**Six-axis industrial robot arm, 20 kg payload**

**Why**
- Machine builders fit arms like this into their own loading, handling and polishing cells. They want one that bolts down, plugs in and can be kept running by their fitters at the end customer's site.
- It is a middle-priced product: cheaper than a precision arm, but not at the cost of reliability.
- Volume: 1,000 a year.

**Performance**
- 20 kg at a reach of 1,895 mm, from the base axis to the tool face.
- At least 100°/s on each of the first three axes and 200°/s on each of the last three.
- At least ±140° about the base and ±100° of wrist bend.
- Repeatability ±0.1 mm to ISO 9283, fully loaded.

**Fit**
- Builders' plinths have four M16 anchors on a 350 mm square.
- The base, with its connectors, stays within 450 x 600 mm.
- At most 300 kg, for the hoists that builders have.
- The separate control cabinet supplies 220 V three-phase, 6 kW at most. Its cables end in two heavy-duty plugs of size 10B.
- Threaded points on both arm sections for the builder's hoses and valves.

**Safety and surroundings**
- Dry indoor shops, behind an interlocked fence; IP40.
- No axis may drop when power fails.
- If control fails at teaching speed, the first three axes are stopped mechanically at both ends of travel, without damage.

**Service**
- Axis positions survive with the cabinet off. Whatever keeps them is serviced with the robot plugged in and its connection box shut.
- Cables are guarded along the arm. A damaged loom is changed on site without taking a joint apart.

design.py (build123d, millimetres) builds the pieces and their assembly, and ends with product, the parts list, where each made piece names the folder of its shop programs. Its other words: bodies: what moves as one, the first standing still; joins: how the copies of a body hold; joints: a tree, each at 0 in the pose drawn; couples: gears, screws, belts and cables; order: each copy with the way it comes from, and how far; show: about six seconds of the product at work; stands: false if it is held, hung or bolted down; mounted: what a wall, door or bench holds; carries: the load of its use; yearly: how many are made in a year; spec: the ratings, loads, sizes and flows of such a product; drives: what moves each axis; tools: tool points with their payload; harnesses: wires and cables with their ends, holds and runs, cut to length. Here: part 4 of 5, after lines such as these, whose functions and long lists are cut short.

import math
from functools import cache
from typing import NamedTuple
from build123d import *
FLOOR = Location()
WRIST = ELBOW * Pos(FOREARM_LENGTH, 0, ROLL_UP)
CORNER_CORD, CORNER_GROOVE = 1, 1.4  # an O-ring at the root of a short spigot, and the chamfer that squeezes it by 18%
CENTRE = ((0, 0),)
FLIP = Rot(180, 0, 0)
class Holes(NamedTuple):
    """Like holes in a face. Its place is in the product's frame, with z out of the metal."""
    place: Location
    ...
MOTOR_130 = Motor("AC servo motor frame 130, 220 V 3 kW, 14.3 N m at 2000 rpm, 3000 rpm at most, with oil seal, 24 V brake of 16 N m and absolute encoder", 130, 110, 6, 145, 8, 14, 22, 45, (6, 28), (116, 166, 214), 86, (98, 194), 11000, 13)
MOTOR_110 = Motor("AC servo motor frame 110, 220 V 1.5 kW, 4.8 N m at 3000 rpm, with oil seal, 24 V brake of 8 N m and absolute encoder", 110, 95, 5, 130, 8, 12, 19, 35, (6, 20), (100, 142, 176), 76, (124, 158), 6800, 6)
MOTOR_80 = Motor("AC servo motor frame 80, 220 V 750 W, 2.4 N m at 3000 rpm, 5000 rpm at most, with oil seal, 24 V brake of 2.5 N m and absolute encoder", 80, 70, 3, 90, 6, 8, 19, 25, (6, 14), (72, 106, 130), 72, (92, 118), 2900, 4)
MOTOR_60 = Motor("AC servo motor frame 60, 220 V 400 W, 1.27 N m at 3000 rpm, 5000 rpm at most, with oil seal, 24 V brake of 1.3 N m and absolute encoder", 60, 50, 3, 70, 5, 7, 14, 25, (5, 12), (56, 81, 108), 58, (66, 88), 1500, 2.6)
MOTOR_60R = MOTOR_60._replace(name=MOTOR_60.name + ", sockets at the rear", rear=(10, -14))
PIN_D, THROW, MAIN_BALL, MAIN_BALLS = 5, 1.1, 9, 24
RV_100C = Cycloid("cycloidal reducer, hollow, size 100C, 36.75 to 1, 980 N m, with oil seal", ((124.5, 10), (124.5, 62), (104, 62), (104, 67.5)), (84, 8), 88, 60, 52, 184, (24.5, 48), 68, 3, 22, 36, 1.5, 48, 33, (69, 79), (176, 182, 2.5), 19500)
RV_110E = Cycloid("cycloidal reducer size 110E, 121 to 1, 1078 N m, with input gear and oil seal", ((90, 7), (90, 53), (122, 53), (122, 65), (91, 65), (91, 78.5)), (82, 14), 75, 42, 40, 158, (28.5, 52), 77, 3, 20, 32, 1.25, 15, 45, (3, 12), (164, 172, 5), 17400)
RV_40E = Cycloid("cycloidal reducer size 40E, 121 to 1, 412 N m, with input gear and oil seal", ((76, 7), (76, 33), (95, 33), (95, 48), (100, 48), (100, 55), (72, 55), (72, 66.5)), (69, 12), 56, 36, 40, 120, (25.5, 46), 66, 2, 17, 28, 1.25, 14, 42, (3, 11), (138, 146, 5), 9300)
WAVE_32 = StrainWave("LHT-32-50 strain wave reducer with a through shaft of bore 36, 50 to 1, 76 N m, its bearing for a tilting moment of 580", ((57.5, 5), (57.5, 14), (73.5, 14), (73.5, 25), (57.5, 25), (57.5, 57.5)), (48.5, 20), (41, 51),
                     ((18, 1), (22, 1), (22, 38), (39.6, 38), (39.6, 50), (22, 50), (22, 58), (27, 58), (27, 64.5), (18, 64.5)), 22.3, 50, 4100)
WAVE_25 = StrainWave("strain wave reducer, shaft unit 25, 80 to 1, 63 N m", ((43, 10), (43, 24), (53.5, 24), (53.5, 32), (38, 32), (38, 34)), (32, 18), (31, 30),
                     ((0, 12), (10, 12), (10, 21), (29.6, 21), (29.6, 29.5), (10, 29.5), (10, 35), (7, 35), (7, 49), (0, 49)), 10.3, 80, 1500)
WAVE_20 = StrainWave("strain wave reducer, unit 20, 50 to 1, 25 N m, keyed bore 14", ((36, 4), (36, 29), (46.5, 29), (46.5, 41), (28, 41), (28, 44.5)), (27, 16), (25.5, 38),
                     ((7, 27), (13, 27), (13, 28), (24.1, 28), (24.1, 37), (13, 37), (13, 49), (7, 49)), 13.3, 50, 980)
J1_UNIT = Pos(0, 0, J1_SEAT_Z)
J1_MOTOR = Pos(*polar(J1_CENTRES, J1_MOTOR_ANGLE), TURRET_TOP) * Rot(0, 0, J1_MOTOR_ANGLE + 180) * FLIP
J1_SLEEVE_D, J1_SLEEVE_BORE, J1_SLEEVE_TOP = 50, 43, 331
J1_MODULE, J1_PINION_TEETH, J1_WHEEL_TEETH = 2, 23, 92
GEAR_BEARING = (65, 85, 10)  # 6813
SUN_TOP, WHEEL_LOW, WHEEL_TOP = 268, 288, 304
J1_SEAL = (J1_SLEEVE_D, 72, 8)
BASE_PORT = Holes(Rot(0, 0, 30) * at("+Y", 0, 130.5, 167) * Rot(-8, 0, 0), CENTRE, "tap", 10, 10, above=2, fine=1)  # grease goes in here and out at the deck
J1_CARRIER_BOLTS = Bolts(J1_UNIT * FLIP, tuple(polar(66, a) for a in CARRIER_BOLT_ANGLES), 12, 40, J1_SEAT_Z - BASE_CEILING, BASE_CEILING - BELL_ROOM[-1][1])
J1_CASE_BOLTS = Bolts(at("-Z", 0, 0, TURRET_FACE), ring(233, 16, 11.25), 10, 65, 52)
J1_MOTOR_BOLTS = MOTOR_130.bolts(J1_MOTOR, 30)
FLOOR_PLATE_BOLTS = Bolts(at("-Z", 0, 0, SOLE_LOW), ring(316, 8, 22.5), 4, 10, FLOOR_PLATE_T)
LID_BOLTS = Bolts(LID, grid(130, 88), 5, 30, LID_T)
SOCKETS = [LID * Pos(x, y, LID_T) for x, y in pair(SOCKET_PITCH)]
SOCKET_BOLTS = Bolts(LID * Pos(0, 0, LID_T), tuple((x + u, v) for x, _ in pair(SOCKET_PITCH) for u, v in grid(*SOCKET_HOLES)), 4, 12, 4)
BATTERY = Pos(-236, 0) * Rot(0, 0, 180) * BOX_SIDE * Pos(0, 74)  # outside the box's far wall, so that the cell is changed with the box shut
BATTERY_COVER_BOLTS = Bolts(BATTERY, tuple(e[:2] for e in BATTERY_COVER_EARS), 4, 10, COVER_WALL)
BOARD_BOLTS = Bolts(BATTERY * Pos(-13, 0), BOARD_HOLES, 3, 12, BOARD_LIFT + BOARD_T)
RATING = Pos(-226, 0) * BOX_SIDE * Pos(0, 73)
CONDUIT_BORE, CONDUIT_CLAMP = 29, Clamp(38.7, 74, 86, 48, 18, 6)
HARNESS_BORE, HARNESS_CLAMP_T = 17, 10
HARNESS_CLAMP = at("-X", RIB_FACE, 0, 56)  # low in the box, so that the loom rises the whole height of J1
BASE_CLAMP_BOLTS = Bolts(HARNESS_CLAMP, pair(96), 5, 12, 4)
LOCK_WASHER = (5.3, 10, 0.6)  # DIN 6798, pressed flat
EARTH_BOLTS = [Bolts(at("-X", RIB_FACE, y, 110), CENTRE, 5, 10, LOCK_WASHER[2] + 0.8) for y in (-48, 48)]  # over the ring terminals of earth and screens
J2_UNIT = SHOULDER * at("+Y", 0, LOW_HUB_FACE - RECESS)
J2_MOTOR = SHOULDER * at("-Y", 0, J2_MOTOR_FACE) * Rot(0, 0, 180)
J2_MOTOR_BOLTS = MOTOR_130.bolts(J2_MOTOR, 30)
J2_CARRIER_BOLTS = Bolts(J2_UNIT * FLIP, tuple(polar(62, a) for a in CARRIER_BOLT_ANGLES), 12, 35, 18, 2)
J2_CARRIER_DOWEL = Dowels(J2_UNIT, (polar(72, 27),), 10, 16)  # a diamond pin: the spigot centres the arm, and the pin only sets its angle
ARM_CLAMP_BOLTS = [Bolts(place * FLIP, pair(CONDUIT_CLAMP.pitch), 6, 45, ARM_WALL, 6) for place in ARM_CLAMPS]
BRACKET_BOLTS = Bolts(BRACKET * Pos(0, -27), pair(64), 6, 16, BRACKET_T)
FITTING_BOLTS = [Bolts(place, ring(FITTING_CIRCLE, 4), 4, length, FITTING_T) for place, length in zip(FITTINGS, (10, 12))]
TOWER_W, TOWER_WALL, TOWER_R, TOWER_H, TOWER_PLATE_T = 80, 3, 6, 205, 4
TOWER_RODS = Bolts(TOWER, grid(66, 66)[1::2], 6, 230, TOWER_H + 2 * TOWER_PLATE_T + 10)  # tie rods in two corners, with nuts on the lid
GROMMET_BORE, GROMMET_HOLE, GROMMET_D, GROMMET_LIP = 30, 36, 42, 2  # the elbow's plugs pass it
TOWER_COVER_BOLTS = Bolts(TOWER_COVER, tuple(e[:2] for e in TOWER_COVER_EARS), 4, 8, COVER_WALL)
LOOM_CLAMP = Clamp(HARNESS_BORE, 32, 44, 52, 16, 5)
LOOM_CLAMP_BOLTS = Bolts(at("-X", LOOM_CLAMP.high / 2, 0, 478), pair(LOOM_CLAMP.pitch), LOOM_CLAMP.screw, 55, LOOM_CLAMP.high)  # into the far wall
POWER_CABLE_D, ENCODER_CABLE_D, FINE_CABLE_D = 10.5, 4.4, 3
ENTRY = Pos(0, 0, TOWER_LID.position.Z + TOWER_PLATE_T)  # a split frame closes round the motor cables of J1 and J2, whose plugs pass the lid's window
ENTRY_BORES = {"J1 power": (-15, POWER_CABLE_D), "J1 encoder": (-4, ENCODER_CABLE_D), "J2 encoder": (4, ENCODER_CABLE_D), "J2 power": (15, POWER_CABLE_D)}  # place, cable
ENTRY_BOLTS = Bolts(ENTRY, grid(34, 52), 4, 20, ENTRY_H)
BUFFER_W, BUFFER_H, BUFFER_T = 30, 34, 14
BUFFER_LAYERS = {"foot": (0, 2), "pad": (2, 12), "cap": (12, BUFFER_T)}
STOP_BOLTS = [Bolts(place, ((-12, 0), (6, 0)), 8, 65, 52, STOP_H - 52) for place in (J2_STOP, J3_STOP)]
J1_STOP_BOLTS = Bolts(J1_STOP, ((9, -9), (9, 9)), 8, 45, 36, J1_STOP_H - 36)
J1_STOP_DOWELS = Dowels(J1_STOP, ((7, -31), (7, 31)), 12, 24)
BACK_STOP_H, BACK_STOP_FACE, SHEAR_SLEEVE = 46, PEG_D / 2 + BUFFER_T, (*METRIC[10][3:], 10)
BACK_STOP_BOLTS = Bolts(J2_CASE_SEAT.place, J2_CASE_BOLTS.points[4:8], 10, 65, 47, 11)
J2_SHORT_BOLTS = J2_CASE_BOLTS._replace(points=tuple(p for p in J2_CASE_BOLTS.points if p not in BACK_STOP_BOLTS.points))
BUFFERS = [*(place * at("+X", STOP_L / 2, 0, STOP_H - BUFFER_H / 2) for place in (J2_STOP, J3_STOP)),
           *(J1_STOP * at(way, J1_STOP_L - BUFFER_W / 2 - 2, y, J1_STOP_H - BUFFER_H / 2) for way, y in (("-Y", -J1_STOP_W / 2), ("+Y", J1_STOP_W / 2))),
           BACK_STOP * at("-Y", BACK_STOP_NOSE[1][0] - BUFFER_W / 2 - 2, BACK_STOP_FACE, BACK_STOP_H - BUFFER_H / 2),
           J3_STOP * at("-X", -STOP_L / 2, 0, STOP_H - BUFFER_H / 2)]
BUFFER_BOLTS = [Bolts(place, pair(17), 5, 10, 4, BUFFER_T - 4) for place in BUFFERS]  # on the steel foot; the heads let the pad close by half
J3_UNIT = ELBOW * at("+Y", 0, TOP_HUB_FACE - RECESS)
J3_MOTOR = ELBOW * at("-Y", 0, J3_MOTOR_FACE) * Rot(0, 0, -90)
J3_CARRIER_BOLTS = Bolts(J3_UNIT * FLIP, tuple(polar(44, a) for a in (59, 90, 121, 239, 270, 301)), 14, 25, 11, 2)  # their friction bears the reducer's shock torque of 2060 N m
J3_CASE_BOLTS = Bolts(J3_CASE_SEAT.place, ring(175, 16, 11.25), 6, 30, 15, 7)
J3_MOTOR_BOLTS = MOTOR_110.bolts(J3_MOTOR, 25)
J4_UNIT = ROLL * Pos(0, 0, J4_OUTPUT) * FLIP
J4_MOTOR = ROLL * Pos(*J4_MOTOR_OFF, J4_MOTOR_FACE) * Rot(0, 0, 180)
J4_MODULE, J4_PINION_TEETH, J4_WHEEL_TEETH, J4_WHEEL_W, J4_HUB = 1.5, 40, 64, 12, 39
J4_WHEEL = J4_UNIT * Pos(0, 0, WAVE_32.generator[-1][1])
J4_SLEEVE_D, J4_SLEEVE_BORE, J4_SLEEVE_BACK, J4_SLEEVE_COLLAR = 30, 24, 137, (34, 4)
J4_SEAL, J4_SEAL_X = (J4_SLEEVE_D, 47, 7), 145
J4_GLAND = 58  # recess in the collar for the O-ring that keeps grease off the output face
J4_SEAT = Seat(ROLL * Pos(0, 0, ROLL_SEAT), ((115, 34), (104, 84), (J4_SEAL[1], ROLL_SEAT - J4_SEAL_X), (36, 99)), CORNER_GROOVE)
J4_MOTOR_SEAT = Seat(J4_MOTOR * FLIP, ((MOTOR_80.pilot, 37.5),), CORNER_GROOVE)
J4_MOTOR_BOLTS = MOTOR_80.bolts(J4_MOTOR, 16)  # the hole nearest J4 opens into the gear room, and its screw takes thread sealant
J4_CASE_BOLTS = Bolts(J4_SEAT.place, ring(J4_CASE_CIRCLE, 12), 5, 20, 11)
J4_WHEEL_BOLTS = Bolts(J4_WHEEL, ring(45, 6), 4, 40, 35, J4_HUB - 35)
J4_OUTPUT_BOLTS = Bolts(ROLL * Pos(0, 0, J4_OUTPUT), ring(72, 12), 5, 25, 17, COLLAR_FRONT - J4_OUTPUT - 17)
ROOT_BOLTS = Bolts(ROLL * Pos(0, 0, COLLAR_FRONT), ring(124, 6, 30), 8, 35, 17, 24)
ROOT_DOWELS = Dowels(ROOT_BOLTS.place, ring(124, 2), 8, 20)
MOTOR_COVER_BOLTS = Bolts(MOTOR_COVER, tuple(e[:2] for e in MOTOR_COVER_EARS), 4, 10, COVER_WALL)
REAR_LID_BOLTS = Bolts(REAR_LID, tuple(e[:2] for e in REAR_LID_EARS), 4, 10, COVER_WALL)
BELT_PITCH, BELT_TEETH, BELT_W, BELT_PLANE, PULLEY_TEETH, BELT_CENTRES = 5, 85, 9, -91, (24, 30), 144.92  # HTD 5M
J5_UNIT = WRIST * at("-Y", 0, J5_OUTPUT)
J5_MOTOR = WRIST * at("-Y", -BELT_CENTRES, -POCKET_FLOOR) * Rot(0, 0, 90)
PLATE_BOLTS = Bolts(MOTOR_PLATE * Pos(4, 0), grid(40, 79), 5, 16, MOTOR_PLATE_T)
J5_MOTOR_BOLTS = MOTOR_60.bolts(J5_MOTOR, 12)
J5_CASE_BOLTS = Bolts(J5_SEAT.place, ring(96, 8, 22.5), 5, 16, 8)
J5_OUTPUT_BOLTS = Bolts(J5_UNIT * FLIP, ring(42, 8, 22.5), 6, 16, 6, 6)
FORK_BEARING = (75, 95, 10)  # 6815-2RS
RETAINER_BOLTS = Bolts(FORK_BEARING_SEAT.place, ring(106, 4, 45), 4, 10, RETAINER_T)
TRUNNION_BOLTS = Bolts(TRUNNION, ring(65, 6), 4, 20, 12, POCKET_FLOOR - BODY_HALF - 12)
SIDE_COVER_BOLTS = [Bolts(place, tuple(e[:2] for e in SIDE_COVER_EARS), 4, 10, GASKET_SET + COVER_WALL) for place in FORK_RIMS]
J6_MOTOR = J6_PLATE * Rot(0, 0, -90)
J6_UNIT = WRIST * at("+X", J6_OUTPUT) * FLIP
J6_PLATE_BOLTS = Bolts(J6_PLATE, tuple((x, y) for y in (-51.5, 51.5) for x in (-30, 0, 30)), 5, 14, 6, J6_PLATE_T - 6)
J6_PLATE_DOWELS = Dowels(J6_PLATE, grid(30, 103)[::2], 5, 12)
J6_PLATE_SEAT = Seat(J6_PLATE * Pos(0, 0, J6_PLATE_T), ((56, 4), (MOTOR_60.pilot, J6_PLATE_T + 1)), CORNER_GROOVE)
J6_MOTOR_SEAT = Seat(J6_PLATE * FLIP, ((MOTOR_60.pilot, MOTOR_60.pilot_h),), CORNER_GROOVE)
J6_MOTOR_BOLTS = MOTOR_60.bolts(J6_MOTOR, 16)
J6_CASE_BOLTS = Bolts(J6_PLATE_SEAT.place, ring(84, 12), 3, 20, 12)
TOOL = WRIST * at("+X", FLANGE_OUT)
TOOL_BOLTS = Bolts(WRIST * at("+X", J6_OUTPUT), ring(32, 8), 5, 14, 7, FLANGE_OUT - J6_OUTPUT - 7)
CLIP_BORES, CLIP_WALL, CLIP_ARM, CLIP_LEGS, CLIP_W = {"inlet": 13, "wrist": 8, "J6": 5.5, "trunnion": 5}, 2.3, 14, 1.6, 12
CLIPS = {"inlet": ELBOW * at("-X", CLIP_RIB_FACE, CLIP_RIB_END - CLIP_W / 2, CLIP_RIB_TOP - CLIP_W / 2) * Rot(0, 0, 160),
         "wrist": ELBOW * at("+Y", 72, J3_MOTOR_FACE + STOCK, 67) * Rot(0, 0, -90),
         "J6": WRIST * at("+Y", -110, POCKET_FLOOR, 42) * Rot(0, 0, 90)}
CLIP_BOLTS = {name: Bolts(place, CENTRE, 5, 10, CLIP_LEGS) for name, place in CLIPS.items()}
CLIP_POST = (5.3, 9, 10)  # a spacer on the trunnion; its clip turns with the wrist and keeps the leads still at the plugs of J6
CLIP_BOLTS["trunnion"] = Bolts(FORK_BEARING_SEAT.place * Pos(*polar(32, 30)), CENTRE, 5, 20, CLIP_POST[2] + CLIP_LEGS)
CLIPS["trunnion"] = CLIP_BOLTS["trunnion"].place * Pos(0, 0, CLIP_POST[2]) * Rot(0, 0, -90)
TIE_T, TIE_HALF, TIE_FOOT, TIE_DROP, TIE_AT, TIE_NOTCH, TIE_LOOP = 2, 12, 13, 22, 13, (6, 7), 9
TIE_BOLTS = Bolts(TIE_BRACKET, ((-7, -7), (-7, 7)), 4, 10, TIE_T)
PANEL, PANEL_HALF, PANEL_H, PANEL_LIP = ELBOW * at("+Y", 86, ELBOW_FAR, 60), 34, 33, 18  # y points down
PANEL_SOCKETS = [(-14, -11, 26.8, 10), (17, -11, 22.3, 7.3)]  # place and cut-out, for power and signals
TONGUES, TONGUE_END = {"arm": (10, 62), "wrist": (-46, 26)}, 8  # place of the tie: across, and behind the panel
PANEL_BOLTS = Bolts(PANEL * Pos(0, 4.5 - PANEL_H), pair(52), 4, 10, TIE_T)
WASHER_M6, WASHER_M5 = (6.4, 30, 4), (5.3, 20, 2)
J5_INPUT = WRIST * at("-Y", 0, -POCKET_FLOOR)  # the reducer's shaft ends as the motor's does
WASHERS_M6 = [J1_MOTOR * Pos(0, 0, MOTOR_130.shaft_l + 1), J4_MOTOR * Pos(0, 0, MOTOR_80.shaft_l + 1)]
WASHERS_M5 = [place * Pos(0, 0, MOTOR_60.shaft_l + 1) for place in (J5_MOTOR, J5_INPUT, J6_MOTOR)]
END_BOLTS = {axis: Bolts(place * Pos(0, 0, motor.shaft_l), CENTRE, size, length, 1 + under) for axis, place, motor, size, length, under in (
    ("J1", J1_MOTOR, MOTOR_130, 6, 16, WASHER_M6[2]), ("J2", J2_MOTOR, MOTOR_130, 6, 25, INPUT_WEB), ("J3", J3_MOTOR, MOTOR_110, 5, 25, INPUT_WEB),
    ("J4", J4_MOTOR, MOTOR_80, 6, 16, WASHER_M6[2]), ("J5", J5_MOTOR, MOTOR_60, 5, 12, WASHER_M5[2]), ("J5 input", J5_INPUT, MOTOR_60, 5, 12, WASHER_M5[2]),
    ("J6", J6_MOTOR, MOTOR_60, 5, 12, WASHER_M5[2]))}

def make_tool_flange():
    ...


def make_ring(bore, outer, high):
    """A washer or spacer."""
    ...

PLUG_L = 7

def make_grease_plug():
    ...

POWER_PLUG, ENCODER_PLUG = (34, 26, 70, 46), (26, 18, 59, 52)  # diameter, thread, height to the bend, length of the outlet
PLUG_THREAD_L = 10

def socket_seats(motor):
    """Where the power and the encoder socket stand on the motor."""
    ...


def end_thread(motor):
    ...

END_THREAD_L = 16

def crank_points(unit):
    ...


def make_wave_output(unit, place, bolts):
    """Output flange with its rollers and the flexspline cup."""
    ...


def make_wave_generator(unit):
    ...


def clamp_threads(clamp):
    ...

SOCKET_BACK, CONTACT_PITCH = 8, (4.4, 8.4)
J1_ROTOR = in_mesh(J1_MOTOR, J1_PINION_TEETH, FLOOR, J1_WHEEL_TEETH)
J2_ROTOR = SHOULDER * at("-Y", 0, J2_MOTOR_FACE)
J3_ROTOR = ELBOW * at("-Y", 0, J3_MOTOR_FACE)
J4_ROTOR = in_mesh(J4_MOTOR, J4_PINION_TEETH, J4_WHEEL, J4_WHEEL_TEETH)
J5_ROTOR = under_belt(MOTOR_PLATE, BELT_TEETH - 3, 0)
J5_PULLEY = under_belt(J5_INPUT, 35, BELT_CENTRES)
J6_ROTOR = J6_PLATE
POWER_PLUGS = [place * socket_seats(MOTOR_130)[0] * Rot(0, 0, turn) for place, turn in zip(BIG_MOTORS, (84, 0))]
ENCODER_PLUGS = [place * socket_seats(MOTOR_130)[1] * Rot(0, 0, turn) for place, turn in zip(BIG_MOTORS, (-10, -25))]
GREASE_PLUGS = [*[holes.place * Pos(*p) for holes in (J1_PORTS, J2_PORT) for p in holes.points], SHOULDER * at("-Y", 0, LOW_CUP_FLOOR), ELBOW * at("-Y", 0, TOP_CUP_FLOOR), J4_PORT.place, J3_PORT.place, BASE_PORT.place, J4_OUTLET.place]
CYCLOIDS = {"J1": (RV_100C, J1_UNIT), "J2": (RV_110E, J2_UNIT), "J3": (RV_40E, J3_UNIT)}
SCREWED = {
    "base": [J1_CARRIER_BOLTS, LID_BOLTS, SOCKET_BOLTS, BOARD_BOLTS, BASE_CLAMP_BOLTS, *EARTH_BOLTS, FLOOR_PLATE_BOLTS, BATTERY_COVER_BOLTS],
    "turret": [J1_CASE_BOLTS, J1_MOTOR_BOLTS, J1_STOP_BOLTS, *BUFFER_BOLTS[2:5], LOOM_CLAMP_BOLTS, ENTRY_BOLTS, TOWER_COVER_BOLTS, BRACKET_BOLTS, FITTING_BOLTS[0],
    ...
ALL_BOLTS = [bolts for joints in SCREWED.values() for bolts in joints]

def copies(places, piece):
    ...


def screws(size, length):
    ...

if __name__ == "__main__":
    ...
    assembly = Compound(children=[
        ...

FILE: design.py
        J6_UNIT * make_wave_output(WAVE_20, J6_UNIT, TOOL_BOLTS),  # J6 flexspline-1
        J6_UNIT * make_wave_generator(WAVE_20),  # J6 wave generator-1
        TOOL * make_tool_flange(),  # Tool flange-1
        *copies(GREASE_PLUGS, make_grease_plug()),  # Grease plug
        *copies(WASHERS_M6, make_ring(*WASHER_M6)),  # Washer M6
        *copies(WASHERS_M5, make_ring(*WASHER_M5)),  # Washer M5
        *screws(3, 12),  # Screw M3x12
        *screws(3, 20),  # Screw M3x20
        *screws(4, 8),  # Screw M4x8
        *screws(4, 10),  # Screw M4x10
        *screws(4, 12),  # Screw M4x12
        *screws(4, 20),  # Screw M4x20
        *screws(4, 40),  # Screw M4x40
        *screws(5, 10),  # Screw M5x10
        *screws(5, 12),  # Screw M5x12
        *screws(5, 14),  # Screw M5x14
        *screws(5, 16),  # Screw M5x16
        *screws(5, 20),  # Screw M5x20
        *screws(5, 25),  # Screw M5x25
        *screws(5, 30),  # Screw M5x30
        *screws(5, 55),  # Screw M5x55
        *screws(6, 16),  # Screw M6x16
        *screws(6, 25),  # Screw M6x25
        *screws(6, 30),  # Screw M6x30
        *screws(6, 45),  # Screw M6x45
        *screws(8, 25),  # Screw M8x25
        *screws(8, 30),  # Screw M8x30
        *screws(8, 35),  # Screw M8x35
        *screws(8, 45),  # Screw M8x45
        *screws(8, 65),  # Screw M8x65
        *screws(10, 25),  # Screw M10x25
        *screws(10, 65),  # Screw M10x65
        *screws(12, 35),  # Screw M12x35
        *screws(12, 40),  # Screw M12x40
        *screws(14, 25),  # Screw M14x25
    ])


# ================================================================ product
def point(place, x=0, y=0, z=0):
    return [round(v, 3) for v in (place * Pos(x, y, z)).position]


def way(place, x=0, y=0, z=1):
    return [round(v, 6) for v in (place * Pos(x, y, z)).position - place.position]


def numbered(name, count):
    return [f"{name}-{k + 1}" for k in range(count)]


def screws_of(*joints):
    names = []
    for bolts in joints:
        like = [other for other in ALL_BOLTS if other[2:4] == bolts[2:4]]
        before = sum(len(other.points) for other in like[:[other is bolts for other in like].index(True)])
        names += [f"Screw M{bolts.size}x{bolts.length}-{before + k + 1}" for k in range(len(bolts.points))]
    return names


def threads(holes, piece=FLOOR, male=False):
    place = piece.inverse() * holes.place
    return [{"male": male, "d": holes.d, "pitch": holes.pitch, "from": point(place, *p), "to": point(place, *p, -holes.depth)} for p in holes.points]


RED, BLACK = "#d8181c paint", "#1b1b1d paint"


def made(folder, material, finish):
    return {"folder": folder, "material": material, "finish": finish}


def bought(name, material, finish, grams, **more):
    return {"bought": name, "material": material, "finish": finish, "grams": round(grams, 1), **more}


def plug_thread(plug, place=FLOOR, male=False):
    return threads(Holes(place * FLIP, CENTRE, "tap", plug[1], PLUG_THREAD_L, fine=1), male=male)


def shaft_thread(motor, place=FLOOR):
    return threads(Holes(place * Pos(0, 0, motor.shaft_l), CENTRE, "tap", end_thread(motor), END_THREAD_L))


def motor_pieces(motor):
    power, signal = [plug_thread(plug, seat, True) * (motor is MOTOR_130) for plug, seat in zip((POWER_PLUG, ENCODER_PLUG), socket_seats(motor))]
    parts = (("stator", "#262628 paint", 0.58, power), ("rotor", "bright steel", 0.22, shaft_thread(motor)), ("brake", "#262628 paint", 0.17, []), ("encoder", "#262628 plastic", 0.03, signal))
    return {f"{motor.model} {part}": bought(motor.name, "steel", finish, share * motor.grams, threads=tapped) for part, finish, share, tapped in parts}


def o_ring_piece(seat):
    return bought(f"O-ring {seat - 4:.0f} x 2, NBR 70", "rubber NBR", "black rubber", seat / 80)


def corner_o_ring_piece(seat):
    return bought(f"O-ring {seat.steps[0][0] - 1} x {CORNER_CORD}, NBR 70", "rubber NBR", "black rubber", seat.steps[0][0] / 320)


def cycloid_pieces(axis, bolts):
    unit, place = CYCLOIDS[axis]
    parts = {"reducer case": 0.4, "reducer carrier": 0.38, "main bearing": 0.005, "crankshaft": 0.09 / unit.cranks, "disc A": 0.06, "disc B": 0.06, **({"input gear": 0.025} if axis != "J1" else {})}
    pieces = {f"{axis} {part}": bought(unit.name, "bearing steel", "bright steel", share * unit.grams) for part, share in parts.items()}
    pieces[f"{axis} reducer carrier"]["threads"] = threads(bolts.tapped(), place)
    pieces[f"{axis} main seal"] = bought(unit.name, "rubber NBR", "black rubber", unit.seal[0] * unit.seal[2] / 70)
    return {**pieces, f"{axis} case O-ring": o_ring_piece(2 * unit.case[-1][0]), f"{axis} carrier O-ring": o_ring_piece(2 * unit.spigot[0])}


def wave_pieces(axis, unit, place, bolts, input_threads):
    return {f"{axis} reducer housing": bought(unit.name, "alloy steel", "bright steel", 0.65 * unit.grams),
            f"{axis} flexspline": bought(unit.name, "alloy steel", "bright steel", 0.23 * unit.grams, threads=threads(bolts.tapped(), place)),
            f"{axis} wave generator": bought(unit.name, "alloy steel", "bright steel", 0.12 * unit.grams, threads=input_threads)}


def clamp_pieces(name, clamp, grams):
    sold = f"two-part cable clamp, bore {clamp.bore}, with M6 inserts"
    return {f"{name} seat": bought(sold, "PA6-GF30", "black plastic", grams), f"{name} cap": bought(sold, "PA6-GF30", "black plastic", grams, threads=threads(clamp_threads(clamp)))}


def bearing_pieces(name, sizes, kind, grams):
    return {f"{name} {part} ring": bought("thin section bearing {} x {} x {}, radial, {}".format(*sizes, kind), "bearing steel", "ground steel", grams / 2) for part in ("inner", "outer")}


PIECES = {
    "Base": made("base", "cast iron", BLACK),
    "Turret": made("turret", "ductile iron", RED),
    "Upper arm": made("upper_arm", "ductile iron", RED),
    "Elbow housing": made("elbow_housing", "aluminium A356", RED),
    "Forearm": made("forearm", "aluminium A356", RED),
    "Wrist body": made("wrist_body", "aluminium A356", RED),
    "Side cover": made("side_cover", "ABS", "#1f1f21 plastic"),
    "Elbow cover": made("elbow_cover", "ABS", "#1f1f21 plastic"),
    "Rear lid": made("rear_lid", "ABS", "#1f1f21 plastic"),
    "Battery cover": made("battery_cover", "ABS", "#1f1f21 plastic"),
    "Tower cover": made("tower_cover", "ABS", "#1f1f21 plastic"),
    "Cover gasket": made("cover_gasket", "rubber NBR", "black rubber"),
    "Centre gear": made("centre_gear", "alloy steel 42CrMo4", "ground steel"),
    "J1 gear": made("j1_gear", "alloy steel 42CrMo4", "ground steel"),
    "J1 pinion": made("j1_pinion", "alloy steel 42CrMo4", "ground steel"),
    "J4 pinion": made("j4_pinion", "alloy steel 42CrMo4", "ground steel"),
    "J4 gear": made("j4_gear", "alloy steel 42CrMo4", "ground steel"),
    "J1 sleeve": made("j1_sleeve", "steel C45", "blackened steel"),
    "J4 sleeve": made("j4_sleeve", "steel C45", "blackened steel"),
    "J4 collar": made("j4_collar", "aluminium 6061-T6", "black anodised"),
    "Trunnion": made("trunnion", "steel C45", "blackened steel"),
    "Tool flange": made("tool_flange", "steel C45", "blackened steel"),
    "Box lid": made("box_lid", "aluminium 6061-T6", BLACK),
    "J6 plate": made("j6_plate", "aluminium 6061-T6", "black anodised"),
    "Stop block": made("stop_block", "steel C45", "blackened steel"),
    "J1 stop block": made("j1_stop_block", "steel C45", "blackened steel"),
    "Back stop block": made("back_stop_block", "steel C45", "blackened steel"),
    "Floor plate": made("floor_plate", "galvanised steel DX51D", "zinc steel"),
    "Tower foot": made("tower_foot", "mild steel S235", BLACK),
    "Tower tube": made("tower_tube", "mild steel S235", BLACK),
    "Tower lid": made("tower_lid", "mild steel S235", BLACK),
    "Conduit bracket": made("conduit_bracket", "mild steel S235", RED),
    "Tie bracket": made("tie_bracket", "steel DC01", "zinc steel"),
    "Plug bracket": made("plug_bracket", "steel DC01", "zinc steel"),
    "Tension plate": made("tension_plate", "mild steel S235", "zinc steel"),
    "Bearing retainer": made("bearing_retainer", "mild steel S235", "zinc steel"),
    "Rating plate": made("rating_plate", "aluminium 5052-H32", "aluminium"),
    "Battery board": made("battery_board", "FR4", "green plastic"),
    **motor_pieces(MOTOR_130), **motor_pieces(MOTOR_110), **motor_pieces(MOTOR_80), **motor_pieces(MOTOR_60R), **motor_pieces(MOTOR_60),
    **cycloid_pieces("J1", J1_CARRIER_BOLTS), **cycloid_pieces("J2", J2_CARRIER_BOLTS), **cycloid_pieces("J3", J3_CARRIER_BOLTS),
    **wave_pieces("J4", WAVE_32, J4_UNIT, J4_OUTPUT_BOLTS, threads(J4_WHEEL_BOLTS.tapped(), J4_UNIT)),
    **wave_pieces("J5", WAVE_25, J5_UNIT, J5_OUTPUT_BOLTS, shaft_thread(MOTOR_60, J5_UNIT.inverse() * J5_INPUT)),
    **wave_pieces("J6", WAVE_20, J6_UNIT, TOOL_BOLTS, []),
    **{f"J1 centre bearing {part} ring": bought(RV_100C.name, "bearing steel", "ground steel", 65) for part in ("inner", "outer")},
    **bearing_pieces("Gear bearing", GEAR_BEARING, "open, clearance C3", 130), **bearing_pieces("Fork bearing", FORK_BEARING, "2RS, clearance C3", 150),
    **clamp_pieces("Conduit clamp", CONDUIT_CLAMP, 34),
    "Pilot 110 O-ring": o_ring_piece(MOTOR_130.pilot),
    "Pilot 95 O-ring": o_ring_piece(MOTOR_110.pilot),
    "Pilot 70 O-ring": corner_o_ring_piece(J4_MOTOR_SEAT),
    "Pilot 50 O-ring": corner_o_ring_piece(J6_MOTOR_SEAT),
    "J4 case O-ring": corner_o_ring_piece(J4_SEAT),
    "J4 output O-ring": o_ring_piece(J4_GLAND),
    "J6 case O-ring": corner_o_ring_piece(J6_PLATE_SEAT),
    "J1 sleeve seal": bought("rotary shaft seal {} x {} x {}, type A, nbr".format(*J1_SEAL), "rubber", "black rubber", 36),
    "J4 sleeve seal": bought("rotary shaft seal {} x {} x {}, type A, nbr".format(*J4_SEAL), "rubber", "black rubber", 16),
    **{"Key {}x{}".format(*motor.key): bought("parallel key DIN 6885 A {0} x {0} x {1}".format(*motor.key), "steel C45", "bright steel", motor.key[0] ** 2 * motor.key[1] / 135)
       for motor in (MOTOR_130, MOTOR_110, MOTOR_80, MOTOR_60)},
    "Small pulley": bought(f"timing pulley HTD 5M, {PULLEY_TEETH[0]} teeth, 9 mm belt, bore 14, keyway", "aluminium 6061", "aluminium", 42),
    "Large pulley": bought(f"timing pulley HTD 5M, {PULLEY_TEETH[1]} teeth, 9 mm belt, bore 14, keyway", "aluminium 6061", "aluminium", 60),
    "Belt": bought(f"timing belt round-tooth 5 mm, 9 wide, endless, {BELT_PITCH * BELT_TEETH} long, {BELT_TEETH} teeth", "rubber", "black rubber", 13, flexible=True),
    **{f"Buffer {layer}": bought(f"urethane buffer {BUFFER_W} x {BUFFER_H} x {BUFFER_T} between bonded steel plates", *rest)
       for layer, *rest in (("foot", "steel", "blackened steel", 16.6), ("pad", "TPU", "#e8b800 plastic", 10.4), ("cap", "steel", "blackened steel", 13.7))},
    # The contacts of the three modules are drawn in even rows
    "Base socket": bought("heavy-duty bulkhead socket, size 10B, 250 V, with coding pins, earth and three modules: for power 8 crimp contacts of 16 A and 29 of 10 A, for signals 25 of 4 A for 0.08 to 0.52 mm2", "aluminium", BLACK, 190),
    "Power plug": bought("angled circular plug, 6 pins, 500 V 20 A", "aluminium", "#262628 paint", 130, threads=plug_thread(POWER_PLUG)),
    "Signal plug": bought("angled circular plug, 7 pins, screened, 60 V 3 A", "aluminium", "#262628 paint", 70, threads=plug_thread(ENCODER_PLUG)),
    "Harness clamp": bought(f"flanged strain relief clamp, bore {HARNESS_BORE}", "zinc", "zinc steel", 70),
    "Loom clamp half": bought(f"two-part cable clamp with a rubber insert, bore {LOOM_CLAMP.bore}, for M{LOOM_CLAMP.screw} screws", "PA6-GF30", "black plastic", 18),
    "Cable entry half": bought(f"split cable entry frame with slit inserts for two cables of {POWER_CABLE_D} and two of {ENCODER_CABLE_D}, with strain relief, IP54", "PA6", "black plastic", 22),
    "Grommet": bought(f"push-in rubber grommet, bore {GROMMET_BORE}, for a hole of {GROMMET_HOLE} in a wall of {TOWER_WALL}", "rubber NBR", "black rubber", 3),
    **{f"{axis} cable bush": bought(f"push-in nylon cable bush for a bore of {hole}", "PA6", "black plastic", hole / 16) for axis, hole in (("J1", J1_SLEEVE_BORE), ("J4", J4_SLEEVE_BORE))},
    "Conduit fitting": bought(f"swivel flange fitting for conduit of bore {CONDUIT_BORE}", "PA6", "black plastic", 60),
    "Fitting ring": bought(f"swivel flange fitting for conduit of bore {CONDUIT_BORE}", "aluminium", "aluminium", 10),
    **{name: bought(f"cushioned loop clamp for a bundle of {CLIP_BORES[feeds]}, M5", "zinc steel", "zinc steel", 6) for name, feeds in (("Inlet clip", "inlet"), ("Small clip", "J6"), ("Large clip", "wrist"), ("Trunnion clip", "trunnion"))},
    "Grease plug": bought("screw plug DIN906 M10x1 taper, brass", "brass", "brass", 4, threads=threads(Holes(FLOOR, CENTRE, "tap", 10, PLUG_L, fine=1), male=True)),
    "Spacer": bought("spacer sleeve M3, 6 x 5, nylon", "PA6", "white plastic", 0.1),
    "Washer M6": bought("shaft end washer for M6, 30 x 4, hardened", "steel C45", "blackened steel", 21),
    "Washer M5": bought("shaft end washer for M5, 20 x 2, hardened", "steel C45", "blackened steel", 4.6),
    "Earth lock washer": bought("serrated lock washer DIN 6798 A for M5", "spring steel", "zinc steel", 0.25),
    "Clip spacer": bought("spacer sleeve M5, {1} x {2}, steel".format(*CLIP_POST), "steel", "zinc steel", 3.3),
    "Shear sleeve": bought("dowel sleeve {} x {} x {}, hardened".format(*SHEAR_SLEEVE), "spring steel", "blackened steel", 12.5),
    "Tie rod": {"bought": f"ROD M{TOWER_RODS.size}x{TOWER_RODS.length}", "finish": "zinc steel"},
    "Nut M6": {"bought": f"ISO4032 M{TOWER_RODS.size}", "finish": "zinc steel"},
    "Small dowel": {"bought": f"ISO2338 {J6_PLATE_DOWELS.d}x{J6_PLATE_DOWELS.length}"},
    **{name: bought(f"hardened dowel pin ISO 8734 A, {pins.d} m6 x {pins.length}", "bearing steel", "ground steel", pins.d**2 * pins.length / 164)
       for name, pins in (("Dowel", ROOT_DOWELS), ("Large dowel", J1_STOP_DOWELS))},
    "Carrier dowel": bought("hardened diamond locating pin, straight, shank {0} m6, head {0} e7, {1} long".format(*J2_CARRIER_DOWEL[2:]), "bearing steel", "ground steel", 7.8),
    **{f"Screw M{b.size}x{b.length}": {"bought": f"ISO4762 M{b.size}x{b.length}", "finish": "zinc steel"} for b in ALL_BOLTS},
    **{f"Screw M{b.size}x{b.length}": {"bought": f"ISO4762 M{b.size}x{b.length}", "finish": "blackened steel"} for b in (J3_CASE_BOLTS, ROOT_BOLTS, MOTOR_COVER_BOLTS, TOOL_BOLTS)},
}

# ---------------------------------------------------------------- bodies, joints and gearing
MOTORS = {"J1": (MOTOR_130, 1, J1_MOTOR), "J2": (MOTOR_130, 2, J2_MOTOR), "J3": (MOTOR_110, 1, J3_MOTOR), "J4": (MOTOR_80, 1, J4_MOTOR), "J5": (MOTOR_60R, 1, J5_MOTOR), "J6": (MOTOR_60, 1, J6_MOTOR)}


def motor_of(axis, *parts):
    motor, number, _ = MOTORS[axis]
    return [f"{motor.model} {part}-{number}" for part in parts or ("stator", "brake", "encoder")]


def key_of(axis):
    key = MOTORS[axis][0].key
    return "Key {}x{}-{}".format(*key, [name for name in MOTORS if MOTORS[name][0].key == key].index(axis) + 1)


def case_of(axis):
    return [f"{axis} reducer case-1", *numbered(f"{axis} main bearing", 2), f"{axis} main seal-1", f"{axis} case O-ring-1"]


def carrier_of(axis):
    return [f"{axis} reducer carrier-1", f"{axis} carrier O-ring-1"]


def buffer_of(number):
    return [f"Buffer {layer}-{number}" for layer in BUFFER_LAYERS]


def fitting_of(number):
    return [f"Conduit fitting-{number}", f"Fitting ring-{number}"]


BODIES = {
    "base": ["Base-1", *carrier_of("J1"), "J1 centre bearing outer ring-1"],
    "turret": ["Turret-1", *case_of("J1"), "Gear bearing outer ring-1", "J1 sleeve seal-1", *motor_of("J1"), *motor_of("J2"), *numbered("Pilot 110 O-ring", 2), *numbered("Power plug", 2), *numbered("Signal plug", 2),
               "J1 stop block-1", "Stop block-1", *buffer_of(1), *buffer_of(3), *buffer_of(4), "Conduit bracket-1", *fitting_of(1), *case_of("J2"), *numbered("Grease plug", 3),
               "Back stop block-1", *buffer_of(5), *numbered("Shear sleeve", 4), *numbered("Large dowel", 2), "Dowel-3", "Dowel-4",
               "Tower foot-1", "Tower tube-1", "Tower lid-1", *numbered("Tie rod", 2), *numbered("Nut M6", 2), "J1 cable bush-2", "Grommet-1", *numbered("Loom clamp half", 2), *numbered("Cable entry half", 2), "Tower cover-1"],
    "upper arm": ["Upper arm-1", *carrier_of("J2"), *carrier_of("J3"), *numbered("Carrier dowel", 2), "Stop block-2", "Dowel-5", "Dowel-6", *buffer_of(2), *buffer_of(6), *numbered("Conduit clamp seat", 2), *numbered("Conduit clamp cap", 2), "Grease plug-4", "Grease plug-5"],
    "elbow": ["Elbow housing-1", *case_of("J3"), *motor_of("J3"), "Pilot 95 O-ring-1", *motor_of("J4"), "J4 reducer housing-1", "J4 sleeve seal-1", *fitting_of(2), "Elbow cover-1", "Rear lid-1", "Inlet clip-1", "Large clip-1", "Plug bracket-1",
              "Pilot 70 O-ring-1", "J4 case O-ring-1", "Grease plug-6", "Grease plug-7", "Grease plug-9"],
    "forearm": ["Forearm-1", "J4 flexspline-1", "J4 collar-1", "J4 output O-ring-1", "J4 sleeve-1", "J4 cable bush-1", *numbered("Dowel", 2), *numbered("Side cover", 2), *motor_of("J5"), "Tension plate-1", "Belt-1", "J5 reducer housing-1",
                "Fork bearing outer ring-1", "Bearing retainer-1", "Small clip-1", "Tie bracket-1", *numbered("Cover gasket", 2)],
    "wrist": ["Wrist body-1", "J5 flexspline-1", "Trunnion-1", "Fork bearing inner ring-1", "J6 plate-1", *motor_of("J6"), "J6 reducer housing-1", "Pilot 50 O-ring-1", "J6 case O-ring-1",
              *numbered("Small dowel", 2), "Clip spacer-1", "Trunnion clip-1"],
    "flange": ["Tool flange-1", "J6 flexspline-1"],
    "J1 input": ["Centre gear-1", "J1 gear-1", "Key 5x12-4", "J1 centre bearing inner ring-1", "Gear bearing inner ring-1"],
    "J4 input": ["J4 wave generator-1", "J4 gear-1"],
    "J5 input": ["J5 wave generator-1", "Large pulley-1", "Key 5x12-3", "Washer M5-2"],
    **{f"{axis} rotor": [*motor_of(axis, "rotor"), key_of(axis), *carried] for axis, carried in (
        ("J1", ["J1 pinion-1", "Washer M6-1"]), ("J2", ["J2 input gear-1"]), ("J3", ["J3 input gear-1"]), ("J4", ["J4 pinion-1", "Washer M6-2"]), ("J5", ["Small pulley-1", "Washer M5-1"]), ("J6", ["J6 wave generator-1", "Washer M5-3"]))},
}
for body_name, body_bolts in SCREWED.items():
    BODIES[body_name] += screws_of(*body_bolts)

X, Y, Z = [1, 0, 0], [0, 1, 0], [0, 0, 1]
BACK, NEAR, DOWN = [-1, 0, 0], [0, -1, 0], [0, 0, -1]


def axis_joint(name, on, moves, place, axis, low, high):
    return {"name": name, "type": "hinge", "on": on, "moves": moves, "at": point(place), "axis": axis, "range": [low, high]}


def shaft(name, on, place, axis):
    return {"name": name, "type": "hinge", "on": on, "moves": name, "at": point(place), "axis": axis}


def geared(follows, drive, ratio, follower, driver, **more):
    return {"follows": follows, "drive": drive, "ratio": ratio, "between": [follower, driver], **more}


JOINTS = [
    axis_joint("J1", "base", "turret", J1_UNIT * Pos(0, 0, 36), Z, -155, 155),
    axis_joint("J2", "turret", "upper arm", J2_UNIT * Pos(0, 0, 40), Y, -65, 140),
    axis_joint("J3", "upper arm", "elbow", J3_UNIT * Pos(0, 0, 36), Y, -95, 75),
    axis_joint("J4", "elbow", "forearm", J4_UNIT, X, -180, 180),
    axis_joint("J5", "forearm", "wrist", WRIST, Y, -115, 115),
    axis_joint("J6", "wrist", "flange", J6_UNIT, X, -360, 360),
    shaft("J1 input", "turret", Pos(0, 0, WHEEL_LOW), Z), shaft("J1 rotor", "turret", J1_MOTOR, Z), shaft("J2 rotor", "turret", J2_MOTOR, Y), shaft("J3 rotor", "elbow", J3_MOTOR, Y),
    shaft("J4 input", "elbow", J4_WHEEL, X), shaft("J4 rotor", "elbow", J4_MOTOR, X), shaft("J5 input", "forearm", J5_INPUT, Y), shaft("J5 rotor", "forearm", J5_MOTOR, Y), shaft("J6 rotor", "wrist", J6_MOTOR, X),
]
COUPLES = []
# The cranks turn in the carrier once for each ring pin, and the discs ride on them without turning.
for axis_name, carrier_body, output, sense in (("J1", "base", "case", -1), ("J2", "upper arm", "carrier", 1), ("J3", "upper arm", "case", -1)):
    reducer, reducer_place = CYCLOIDS[axis_name]
    for number, spot in enumerate(crank_points(reducer), 1):
        BODIES[f"{axis_name} crank {number}"] = [f"{axis_name} crankshaft-{number}"]
        JOINTS.append(shaft(f"{axis_name} crank {number}", carrier_body, reducer_place * Pos(*spot, reducer.discs[0]), way(reducer_place)))
    for letter, throw, height in (("A", THROW, reducer.discs[0]), ("B", -THROW, reducer.discs[1])):
        disc_name = f"{axis_name} disc {letter}"
        BODIES[disc_name] = [f"{disc_name}-1"]
        JOINTS.append(shaft(disc_name, f"{axis_name} crank 1", reducer_place * Pos(reducer.crank_r + throw, 0, height), way(reducer_place)))
        COUPLES.append(geared(disc_name, axis_name, sense * reducer.pins, f"{disc_name}-1", f"{axis_name} reducer {output}-1", unit=True))
    COUPLES += [geared(f"{axis_name} crank {k + 1}", f"{axis_name} disc A", -1, f"{axis_name} crankshaft-{k + 1}", f"{axis_name} disc A-1", unit=True) for k in range(reducer.cranks)]
COUPLES += [
    geared("J1 input", "J1 crank 1", -RV_100C.ratio / RV_100C.pins, "Centre gear-1", "J1 crankshaft-1"),
    geared("J1 rotor", "J1 input", -J1_WHEEL_TEETH / J1_PINION_TEETH, "J1 pinion-1", "J1 gear-1"),
    geared("J2 rotor", "J2 crank 1", -RV_110E.ratio / RV_110E.pins, "J2 input gear-1", "J2 crankshaft-1", unit=True),
    geared("J3 rotor", "J3 crank 1", -RV_40E.ratio / RV_40E.pins, "J3 input gear-1", "J3 crankshaft-1", unit=True),
    geared("J4 input", "J4", -WAVE_32.ratio, "J4 wave generator-1", "J4 flexspline-1", unit=True),
    geared("J4 rotor", "J4 input", -J4_WHEEL_TEETH / J4_PINION_TEETH, "J4 pinion-1", "J4 gear-1"),
    geared("J5 input", "J5", -WAVE_25.ratio, "J5 wave generator-1", "J5 flexspline-1", unit=True),
    geared("J5 rotor", "J5 input", PULLEY_TEETH[1] / PULLEY_TEETH[0], "Small pulley-1", "Large pulley-1", belt="Belt-1"),
    geared("J6 rotor", "J6", -WAVE_20.ratio, "J6 wave generator-1", "J6 flexspline-1", unit=True),
]


# ---------------------------------------------------------------- order of assembly
def put(names, source=None, travel=60):
    return {"put": [names] if isinstance(names, str) else names, **({"from": source, "travel": travel} if source else {})}


def drive_in(bolts, travel=0):
    return put(screws_of(bolts), way(bolts.place), travel or bolts.length + bolts.sunk + 10)


def group(name, *steps):
    return {"group": name, "steps": list(steps)}


def rings_of(name):
    return [f"{name} inner ring-1", f"{name} outer ring-1"]


def wave_of(axis):
    return [f"{axis} reducer housing-1", f"{axis} flexspline-1", f"{axis} wave generator-1"]


def cycloid_group(axis):
    unit, place = CYCLOIDS[axis]
    parts = [*case_of(axis)[:-1], f"{axis} reducer carrier-1", *numbered(f"{axis} crankshaft", unit.cranks), f"{axis} disc A-1", f"{axis} disc B-1"]
    parts += rings_of("J1 centre bearing") if axis == "J1" else []
    return group(f"{axis} reducer", put(parts), put(f"{axis} case O-ring-1", way(place), 20), put(f"{axis} carrier O-ring-1", way(place, z=-1), 20))


def motor_group(axis, rotor, *on_shaft):
    """A motor with its key and what goes over its shaft."""
    return group(f"{axis} motor", put(motor_of(axis, "stator", "rotor", "brake", "encoder")), put(key_of(axis), way(rotor, 1, 0, 0), 15),
                 *[put(name, way(rotor)) for name in on_shaft], drive_in(END_BOLTS[axis], 90))


# The base stands on an open trestle. The clips, and the clamps in base and arm, are drawn tight only once the harness lies in them
ORDER = [
    put("Base-1"), put("Rating plate-1", way(RATING), 20), put("J1 sleeve-1", Z), put("J1 cable bush-1", DOWN, 200),
    {"put": ["Harness clamp-1"], "path": [[-40, 0, 0], [0, 0, 32], [-110, 0, 0]]}, drive_in(BASE_CLAMP_BOLTS, 150), put("Grease plug-8", way(BASE_PORT.place)),
    cycloid_group("J1"), group("centre gear", put("Centre gear-1"), put("Key 5x12-4", X, 15), put("J1 gear-1", Z), put(rings_of("Gear bearing"), Z)),
    group("turret", put("Turret-1"), put("J1 sleeve seal-1", DOWN, 100), put("@centre gear", DOWN, 100),
          put("@J1 reducer", DOWN), drive_in(J1_CASE_BOLTS), put(numbered("Large dowel", 2), DOWN), put("J1 stop block-1", DOWN), drive_in(J1_STOP_BOLTS),
          *[step for k in (2, 3) for step in (put(buffer_of(k + 1), way(BUFFERS[k])), drive_in(BUFFER_BOLTS[k]))]),
    put("@turret", Z, 170), drive_in(J1_CARRIER_BOLTS, 220),
    motor_group("J1", J1_ROTOR, "Pilot 110 O-ring-1", "J1 pinion-1", "Washer M6-1"), put("@J1 motor", Z, 100), drive_in(J1_MOTOR_BOLTS, 240), put(numbered("Grease plug", 2), Z),

    group("tower foot", put("Tower foot-1"), put("J1 cable bush-2", Z)), group("tower tube", put("Tower tube-1"), put("Grommet-1", NEAR)),
    put(numbered("Tie rod", 2), Z), put("@tower foot", Z, 240), put("@tower tube", Z, 240), put("Tower lid-1", Z), put(numbered("Nut M6", 2), Z),
    put("Conduit bracket-1", NEAR), drive_in(BRACKET_BOLTS), put(fitting_of(1), NEAR), drive_in(FITTING_BOLTS[0]),
    cycloid_group("J2"), put("@J2 reducer", NEAR), drive_in(J2_SHORT_BOLTS),
    put(numbered("Shear sleeve", 4), NEAR), put("Back stop block-1", NEAR), drive_in(BACK_STOP_BOLTS), put(buffer_of(5), way(BUFFERS[4])), drive_in(BUFFER_BOLTS[4]),
    motor_group("J2", J2_ROTOR, "Pilot 110 O-ring-2", "J2 input gear-1"), put("@J2 motor", Y, 140), drive_in(J2_MOTOR_BOLTS, 240), put("Grease plug-3", Y),
    *[put(f"{name}-{k + 1}", way(place), 20) for name, places in (("Power plug", POWER_PLUGS), ("Signal plug", ENCODER_PLUGS)) for k, place in enumerate(places)],
    put(["Dowel-3", "Dowel-4"], NEAR), put("Stop block-1", NEAR), drive_in(STOP_BOLTS[0]), put(buffer_of(1), way(BUFFERS[0])), drive_in(BUFFER_BOLTS[0]),
    group("upper arm", put("Upper arm-1"), put(numbered("Carrier dowel", 2), Y)), put("@upper arm", NEAR), drive_in(J2_CARRIER_BOLTS, 150), put(["Grease plug-4", "Grease plug-5"], NEAR, 120),
    put(["Dowel-5", "Dowel-6"], Y), put("Stop block-2", Y), drive_in(STOP_BOLTS[1]), put(buffer_of(2), X), drive_in(BUFFER_BOLTS[1]), put(buffer_of(6), BACK), drive_in(BUFFER_BOLTS[5]),
    *[step for k, up in enumerate((-1, 1)) for step in ({"put": [f"Conduit clamp seat-{k + 1}", f"Conduit clamp cap-{k + 1}"], "path": [[0, 2, 0], [0, 4, 12 * up], [0, 0, 75 * up], [0, -120, 0]]}, drive_in(ARM_CLAMP_BOLTS[k]))],
    cycloid_group("J3"), motor_group("J3", J3_ROTOR, "Pilot 95 O-ring-1", "J3 input gear-1"), motor_group("J4", J4_ROTOR, "Pilot 70 O-ring-1", "J4 pinion-1", "Washer M6-2"),
    group("J4 reducer", put(wave_of("J4")), put("J4 case O-ring-1", BACK), put("J4 gear-1", BACK), drive_in(J4_WHEEL_BOLTS)),
    group("elbow", put("Elbow housing-1"), {"put": ["Large clip-1"], "path": [[-10, 20, -20], [0, 120, 0]]}, drive_in(CLIP_BOLTS["wrist"], 140),
          {"put": ["Inlet clip-1"], "path": [[-10, 30, 40], [-80, 0, 0]]}, drive_in(CLIP_BOLTS["inlet"], 80),
          put("@J3 reducer", NEAR), drive_in(J3_CASE_BOLTS, 70), put("@J3 motor", Y, 230), drive_in(J3_MOTOR_BOLTS, 200),
          put("J4 sleeve seal-1", X, 120), put("@J4 reducer", X, 120), drive_in(J4_CASE_BOLTS), put("@J4 motor", BACK, 200), drive_in(J4_MOTOR_BOLTS, 180), put("Grease plug-6", X), put("Grease plug-7", BACK), put("Grease plug-9", Y),
          put(fitting_of(2), NEAR), drive_in(FITTING_BOLTS[1])),
    put("@elbow", Y), drive_in(J3_CARRIER_BOLTS, 110),
    group("collar", put("J4 collar-1"), put("J4 output O-ring-1", BACK)),
    put("@collar", X), drive_in(J4_OUTPUT_BOLTS), put("J4 sleeve-1", X, 180), {"put": ["J4 cable bush-1"], "path": [[-25, 0, 0], [0, 40, -36], [0, 90, 0]]}, put(numbered("Dowel", 2), X), put("Forearm-1", X),
    *[{"put": half, "path": [[85, 0, 0], [0, 0, lift]]} for half, lift in ((screws_of(ROOT_BOLTS)[:3], 80), (screws_of(ROOT_BOLTS)[3:], -80))],
    put("Plug bracket-1", Y, 90), drive_in(PANEL_BOLTS), put("Tie bracket-1", Y), drive_in(TIE_BOLTS),
    put("Wrist body-1", X, 160), put(wave_of("J5"), NEAR), drive_in(J5_CASE_BOLTS), drive_in(J5_OUTPUT_BOLTS, 160),
    group("trunnion", put("Trunnion-1"), put(rings_of("Fork bearing"), Y)), put("@trunnion", Y), drive_in(TRUNNION_BOLTS), put("Bearing retainer-1", Y), drive_in(RETAINER_BOLTS),
    motor_group("J5", J5_ROTOR, "Small pulley-1", "Washer M5-1"), group("J5 drive", put("@J5 motor"), put("Tension plate-1", NEAR), drive_in(J5_MOTOR_BOLTS, 130)),
    put("@J5 drive", NEAR, 150), drive_in(PLATE_BOLTS),
    {"put": ["Key 5x12-3"], "path": [way(J5_PULLEY, 10, 0, 0), [0, -40, 0]]}, put("Large pulley-1", NEAR), put("Washer M5-2", NEAR), drive_in(END_BOLTS["J5 input"]),
    {"put": ["Belt-1"], "in_place": "wound"},  # it is looped over the small pulley and slid onto the large one, and then the motor is drawn back in its slots
    motor_group("J6", J6_ROTOR, "Pilot 50 O-ring-1", "J6 wave generator-1", "Washer M5-3"), group("J6 drive", put("@J6 motor"), put("J6 plate-1", X), drive_in(J6_MOTOR_BOLTS, 130)),
    put(numbered("Small dowel", 2), X), put("@J6 drive", X, 140), drive_in(J6_PLATE_BOLTS), put("J6 case O-ring-1", X), put(wave_of("J6")[:2], X), drive_in(J6_CASE_BOLTS, 50), put("Tool flange-1", X), drive_in(TOOL_BOLTS),
    put("Clip spacer-1", Y), put("Trunnion clip-1", Y), drive_in(CLIP_BOLTS["trunnion"]), put("Small clip-1", Y), drive_in(CLIP_BOLTS["J6"]),
    put("Loom clamp half-1", BACK, 90),  # the harnesses are laid now, with box, tower, elbow and fork open
    put("Loom clamp half-2", BACK), drive_in(LOOM_CLAMP_BOLTS),
    *[{"put": [f"Cable entry half-{k}"], "path": [[out, 0, 0], [0, 0, 12], [0, -40, 0], [0, 0, 100]]} for k, out in ((1, 8), (2, -8))], drive_in(ENTRY_BOLTS),
    put("Tower cover-1", BACK, 25), drive_in(TOWER_COVER_BOLTS, 35),
    put(numbered("Earth lock washer", 2), BACK, 150), *[drive_in(bolts, 150) for bolts in EARTH_BOLTS],
    group("lid", put("Box lid-1"), put(numbered("Base socket", 2), BACK), drive_in(SOCKET_BOLTS)),
    put("@lid", BACK), drive_in(LID_BOLTS),
    put(numbered("Spacer", 2), way(BATTERY)), put("Battery board-1", way(BATTERY)), drive_in(BOARD_BOLTS), put("Battery cover-1", way(BATTERY)), drive_in(BATTERY_COVER_BOLTS, 60),
    put("Floor plate-1", DOWN), drive_in(FLOOR_PLATE_BOLTS),
    put("Elbow cover-1", Y, 100), drive_in(MOTOR_COVER_BOLTS, 100), put("Rear lid-1", BACK), drive_in(REAR_LID_BOLTS),
    put("Cover gasket-1", NEAR), put("Side cover-1", NEAR), drive_in(SIDE_COVER_BOLTS[0], 40), put("Cover gasket-2", Y), put("Side cover-2", Y), drive_in(SIDE_COVER_BOLTS[1], 40),
]

# ---------------------------------------------------------------- wiring
# Everything is fed from the control cabinet through the two base sockets.
#   Phases: six servo channels on the cabinet's 310 V link. J1 and J2 13 A (2.5 mm2), J3 6 A (AWG18), J4 4 A, J5 and J6 2.6 A (AWG20); up to 2.4 times that while speeding up.
#     J1 and J2 take the contacts of 16 A. Each channel limits its current, and the cabinet has the mains breaker.
#   Brakes: 24 V, 0.9 A each at most, from one relay output each; they close when it drops.
#   Encoders: 5 V, 0.1 A each, and an RS-485 pair to the same servo channel, in a screened cable of three twisted pairs and a drain wire.
#     That of J6 is a fine one in FEP, which bears the bending at J5; its pairs and screen run unbroken to the motor's plug.
#     The drains go through every plug. They share one ring terminal in the base, which is bonded to the signal socket's shell and so to the screen of the cabinet's cable.
#   Backup: 3.6 V, 60 uA each, from the fused cell under the battery cover, in the same cable.
#   Through J1 and J4 the wires lie loose and greased, so that each twists on its own. The servo cables of J1 and J2 keep their sheaths from the tower's lid on.
#   The wrist has a harness of its own, which plugs in under the elbow cover.
#   The stop buttons on cabinet and pendant drop the contactors before the link and the brake relays.
POWER_PINS = (("U", "red"), ("V", "white"), ("W", "black"), ("PE", "green-yellow"), ("BRAKE+", "brown"), ("BRAKE-", "blue"))
SIGNAL_PINS = (("5V", "red", 0.1), ("0V", "black", 0.1), ("SD+", "blue", 0.02), ("SD-", "violet", 0.02), ("BAT", "orange", 0.001), ("GND", "brown", 0.001), ("SCREEN", "grey", 0))
GAUGES = {"J1": ("2.5 mm2", "0.25 mm2"), "J2": ("2.5 mm2", "0.25 mm2"), "J3": ("AWG18", "AWG24"), **{axis: ("AWG20", "AWG24") for axis in ("J4", "J5", "J6")}}  # phases and earth, brake


def base_end(number, amps):
    """The crimp contacts behind a base socket, one row to each axis."""
    place = SOCKETS[number - 1]
    pins = {str(6 * row + column + 1): point(place, (column - 2.5) * CONTACT_PITCH[0], (row - 2.5) * CONTACT_PITCH[1], -SOCKET_BACK) for row in range(6) for column in range(6)}
    pins["PE"] = point(place, 0, -26, -SOCKET_BACK)
    return {"on": f"Base socket-{number}", "by": "ferrule", "at": point(place, z=-SOCKET_BACK), "out": X, "pins": pins, "amps": amps, "keyed": "by coding pins"}


def motor_end(axis, which):
    motor, number, place = MOTORS[axis]
    on = motor_of(axis, "encoder" if which or motor.rear else "stator" if motor is MOTOR_130 else "brake")[0]
    if motor is MOTOR_130:
        name, places, (_, _, high, long), by = (("Power plug", POWER_PLUGS, POWER_PLUG, "M23 6"), ("Signal plug", ENCODER_PLUGS, ENCODER_PLUG, "M17 7"))[which]
        return {"on": on, "drawn": f"{name}-{number}", "by": by, "at": point(places[number - 1], long, 0, high), "out": way(places[number - 1], 1, 0, 0), "fitted_in_place": True, "keyed": "by length and label"}
    seat = place * socket_seats(motor)[which]
    return {"on": on, "by": ("Mini-Fit 2x3", "Micro-Fit 2x4")[which], "at": point(seat), "out": way(seat), "row": way(seat, 1, 0, 0), "fitted_in_place": True, "keyed": "by length and label"}


def clamp_hold(name, place, x, z):
    return {"by": name, "at": point(place, x, 0, z), "along": way(place, 0, 1, 0)}


def net_of(axis, pin):
    return pin if pin in ("PE", "GND", "SCREEN") else f"{axis}_{pin}"


def run(cover, *via):
    return {"via": list(via), "cover": cover} if cover else list(via)


def panel_end(which, out, **more):
    """One half of the power or signal plug pair in the panel under the elbow cover."""
    return {"on": "Plug bracket-1", "by": ("Mini-Fit 2x6", "Micro-Fit 2x7")[which], "at": point(PANEL, *PANEL_SOCKETS[which][:2], 10), "out": out, "row": X, "fitted_in_place": True, **more}


def tongue_hold(name, bundle):
    x, deep = TONGUES[name]
    return {"tie": "Plug bracket-1", "at": point(PANEL, x, TIE_T - bundle / 2, -deep), "along": Y}


def clip_hold(name, feeds):
    return clamp_hold(name, CLIPS[feeds], CLIP_ARM, CLIP_BORES[feeds] / 2 + CLIP_WALL)


def power_wires(axis, start, end):
    """Each end is a name and the number of the pins before this motor's."""
    return [[net_of(axis, signal), f"{start[0]}.{start[1] + pin}", f"{end[0]}.{end[1] + pin}", f"{GAUGES[axis][pin > 4]} PTFE {colour}", 0.9 if pin > 4 else MOTORS[axis][0].amps * (pin < 4)]
            for pin, (signal, colour) in enumerate(POWER_PINS, 1)]


def servo_cable(axis):
    wires = power_wires(axis, (f"{axis} sheath", 0), (f"{axis} power", 0))
    return {"kind": "6x2.5 robot cable", "d": POWER_CABLE_D, "from": f"{axis} sheath", "to": f"{axis} power",
            "cores": [[net, str(k + 1), str(k + 1), f"{POWER_PINS[k][1]} {GAUGES[axis][k > 3]}", amps] for k, (net, *_, amps) in enumerate(wires)]}


def encoder_cable(axis, start, end):
    section, d = (0.05, FINE_CABLE_D) if end[0] == "J6 encoder" else (0.08, ENCODER_CABLE_D)
    return {"kind": f"7x{section} screened robot cable", "d": d, "from": start[0], "to": end[0],
            "cores": [[net_of(axis, signal), str(start[1] + pin), str(end[1] + pin), colour, amps] for pin, (signal, colour, amps) in enumerate(SIGNAL_PINS, 1)]}


WIRES = [["PE", "power.PE", "earth.1", "2.5 mm2 PTFE green-yellow"], ["SCREEN", "signal.PE", "screens.1", "AWG20 PTFE grey"]]
CABLES, WRIST_WIRES, WRIST_CABLES = [servo_cable("J1"), servo_cable("J2")], [], []
for row, axis_name in enumerate(MOTORS):
    power_end, signal_end = (f"{axis_name} {'sheath' if row < 2 else 'power'}", 0), (f"{axis_name} encoder", 0)
    if row >= 4:
        power_pins, signal_pins = len(POWER_PINS) * (row - 4), len(SIGNAL_PINS) * (row - 4)
        WRIST_WIRES += power_wires(axis_name, ("power", power_pins), power_end)
        WRIST_CABLES.append(encoder_cable(axis_name, ("signal", signal_pins), signal_end))
        power_end, signal_end = ("wrist power", power_pins), ("wrist signal", signal_pins)
    WIRES += power_wires(axis_name, ("power", len(POWER_PINS) * row), power_end)
    CABLES.append(encoder_cable(axis_name, ("jackets", len(SIGNAL_PINS) * row), signal_end))
    for pin, (signal, colour, amps) in enumerate(SIGNAL_PINS, 1):
        source = f"signal.{6 * row + pin}" if pin <= 4 else f"battery.{2 * row + pin - 4}" if pin <= 6 else "screens.1"
        WIRES.append([net_of(axis_name, signal), source, f"jackets.{len(SIGNAL_PINS) * row + pin}", f"AWG28 {colour}", amps])

HARNESSES = [{
    "name": "Arm",
    "after": "Loom clamp half-1",
    "ends": {"power": base_end(1, 16), "signal": base_end(2, 4), "battery": {"board": "Battery board-1", "ref": "J1"},
             **{name: {"on": f"Earth lock washer-{k + 1}", "by": "ring M5", "at": point(EARTH_BOLTS[k].place, z=LOCK_WASHER[2]), "out": out, "row": BACK} for k, (name, out) in enumerate((("earth", Y), ("screens", NEAR)))},
             "jackets": {"by": "strip", "at": point(HARNESS_CLAMP, z=36), "along": BACK},
             **{f"{axis} sheath": {"by": "strip", "at": point(ENTRY, 0, ENTRY_BORES[f"{axis} power"][0], -30), "along": DOWN, "body": "turret"} for axis in ("J1", "J2")},
             **{f"{axis} {name}": motor_end(axis, which) for axis in ("J1", "J2", "J3", "J4") for which, name in enumerate(("power", "encoder"))},
             "wrist power": panel_end(0, NEAR, mates="Wrist.power"), "wrist signal": panel_end(1, NEAR, mates="Wrist.signal")},
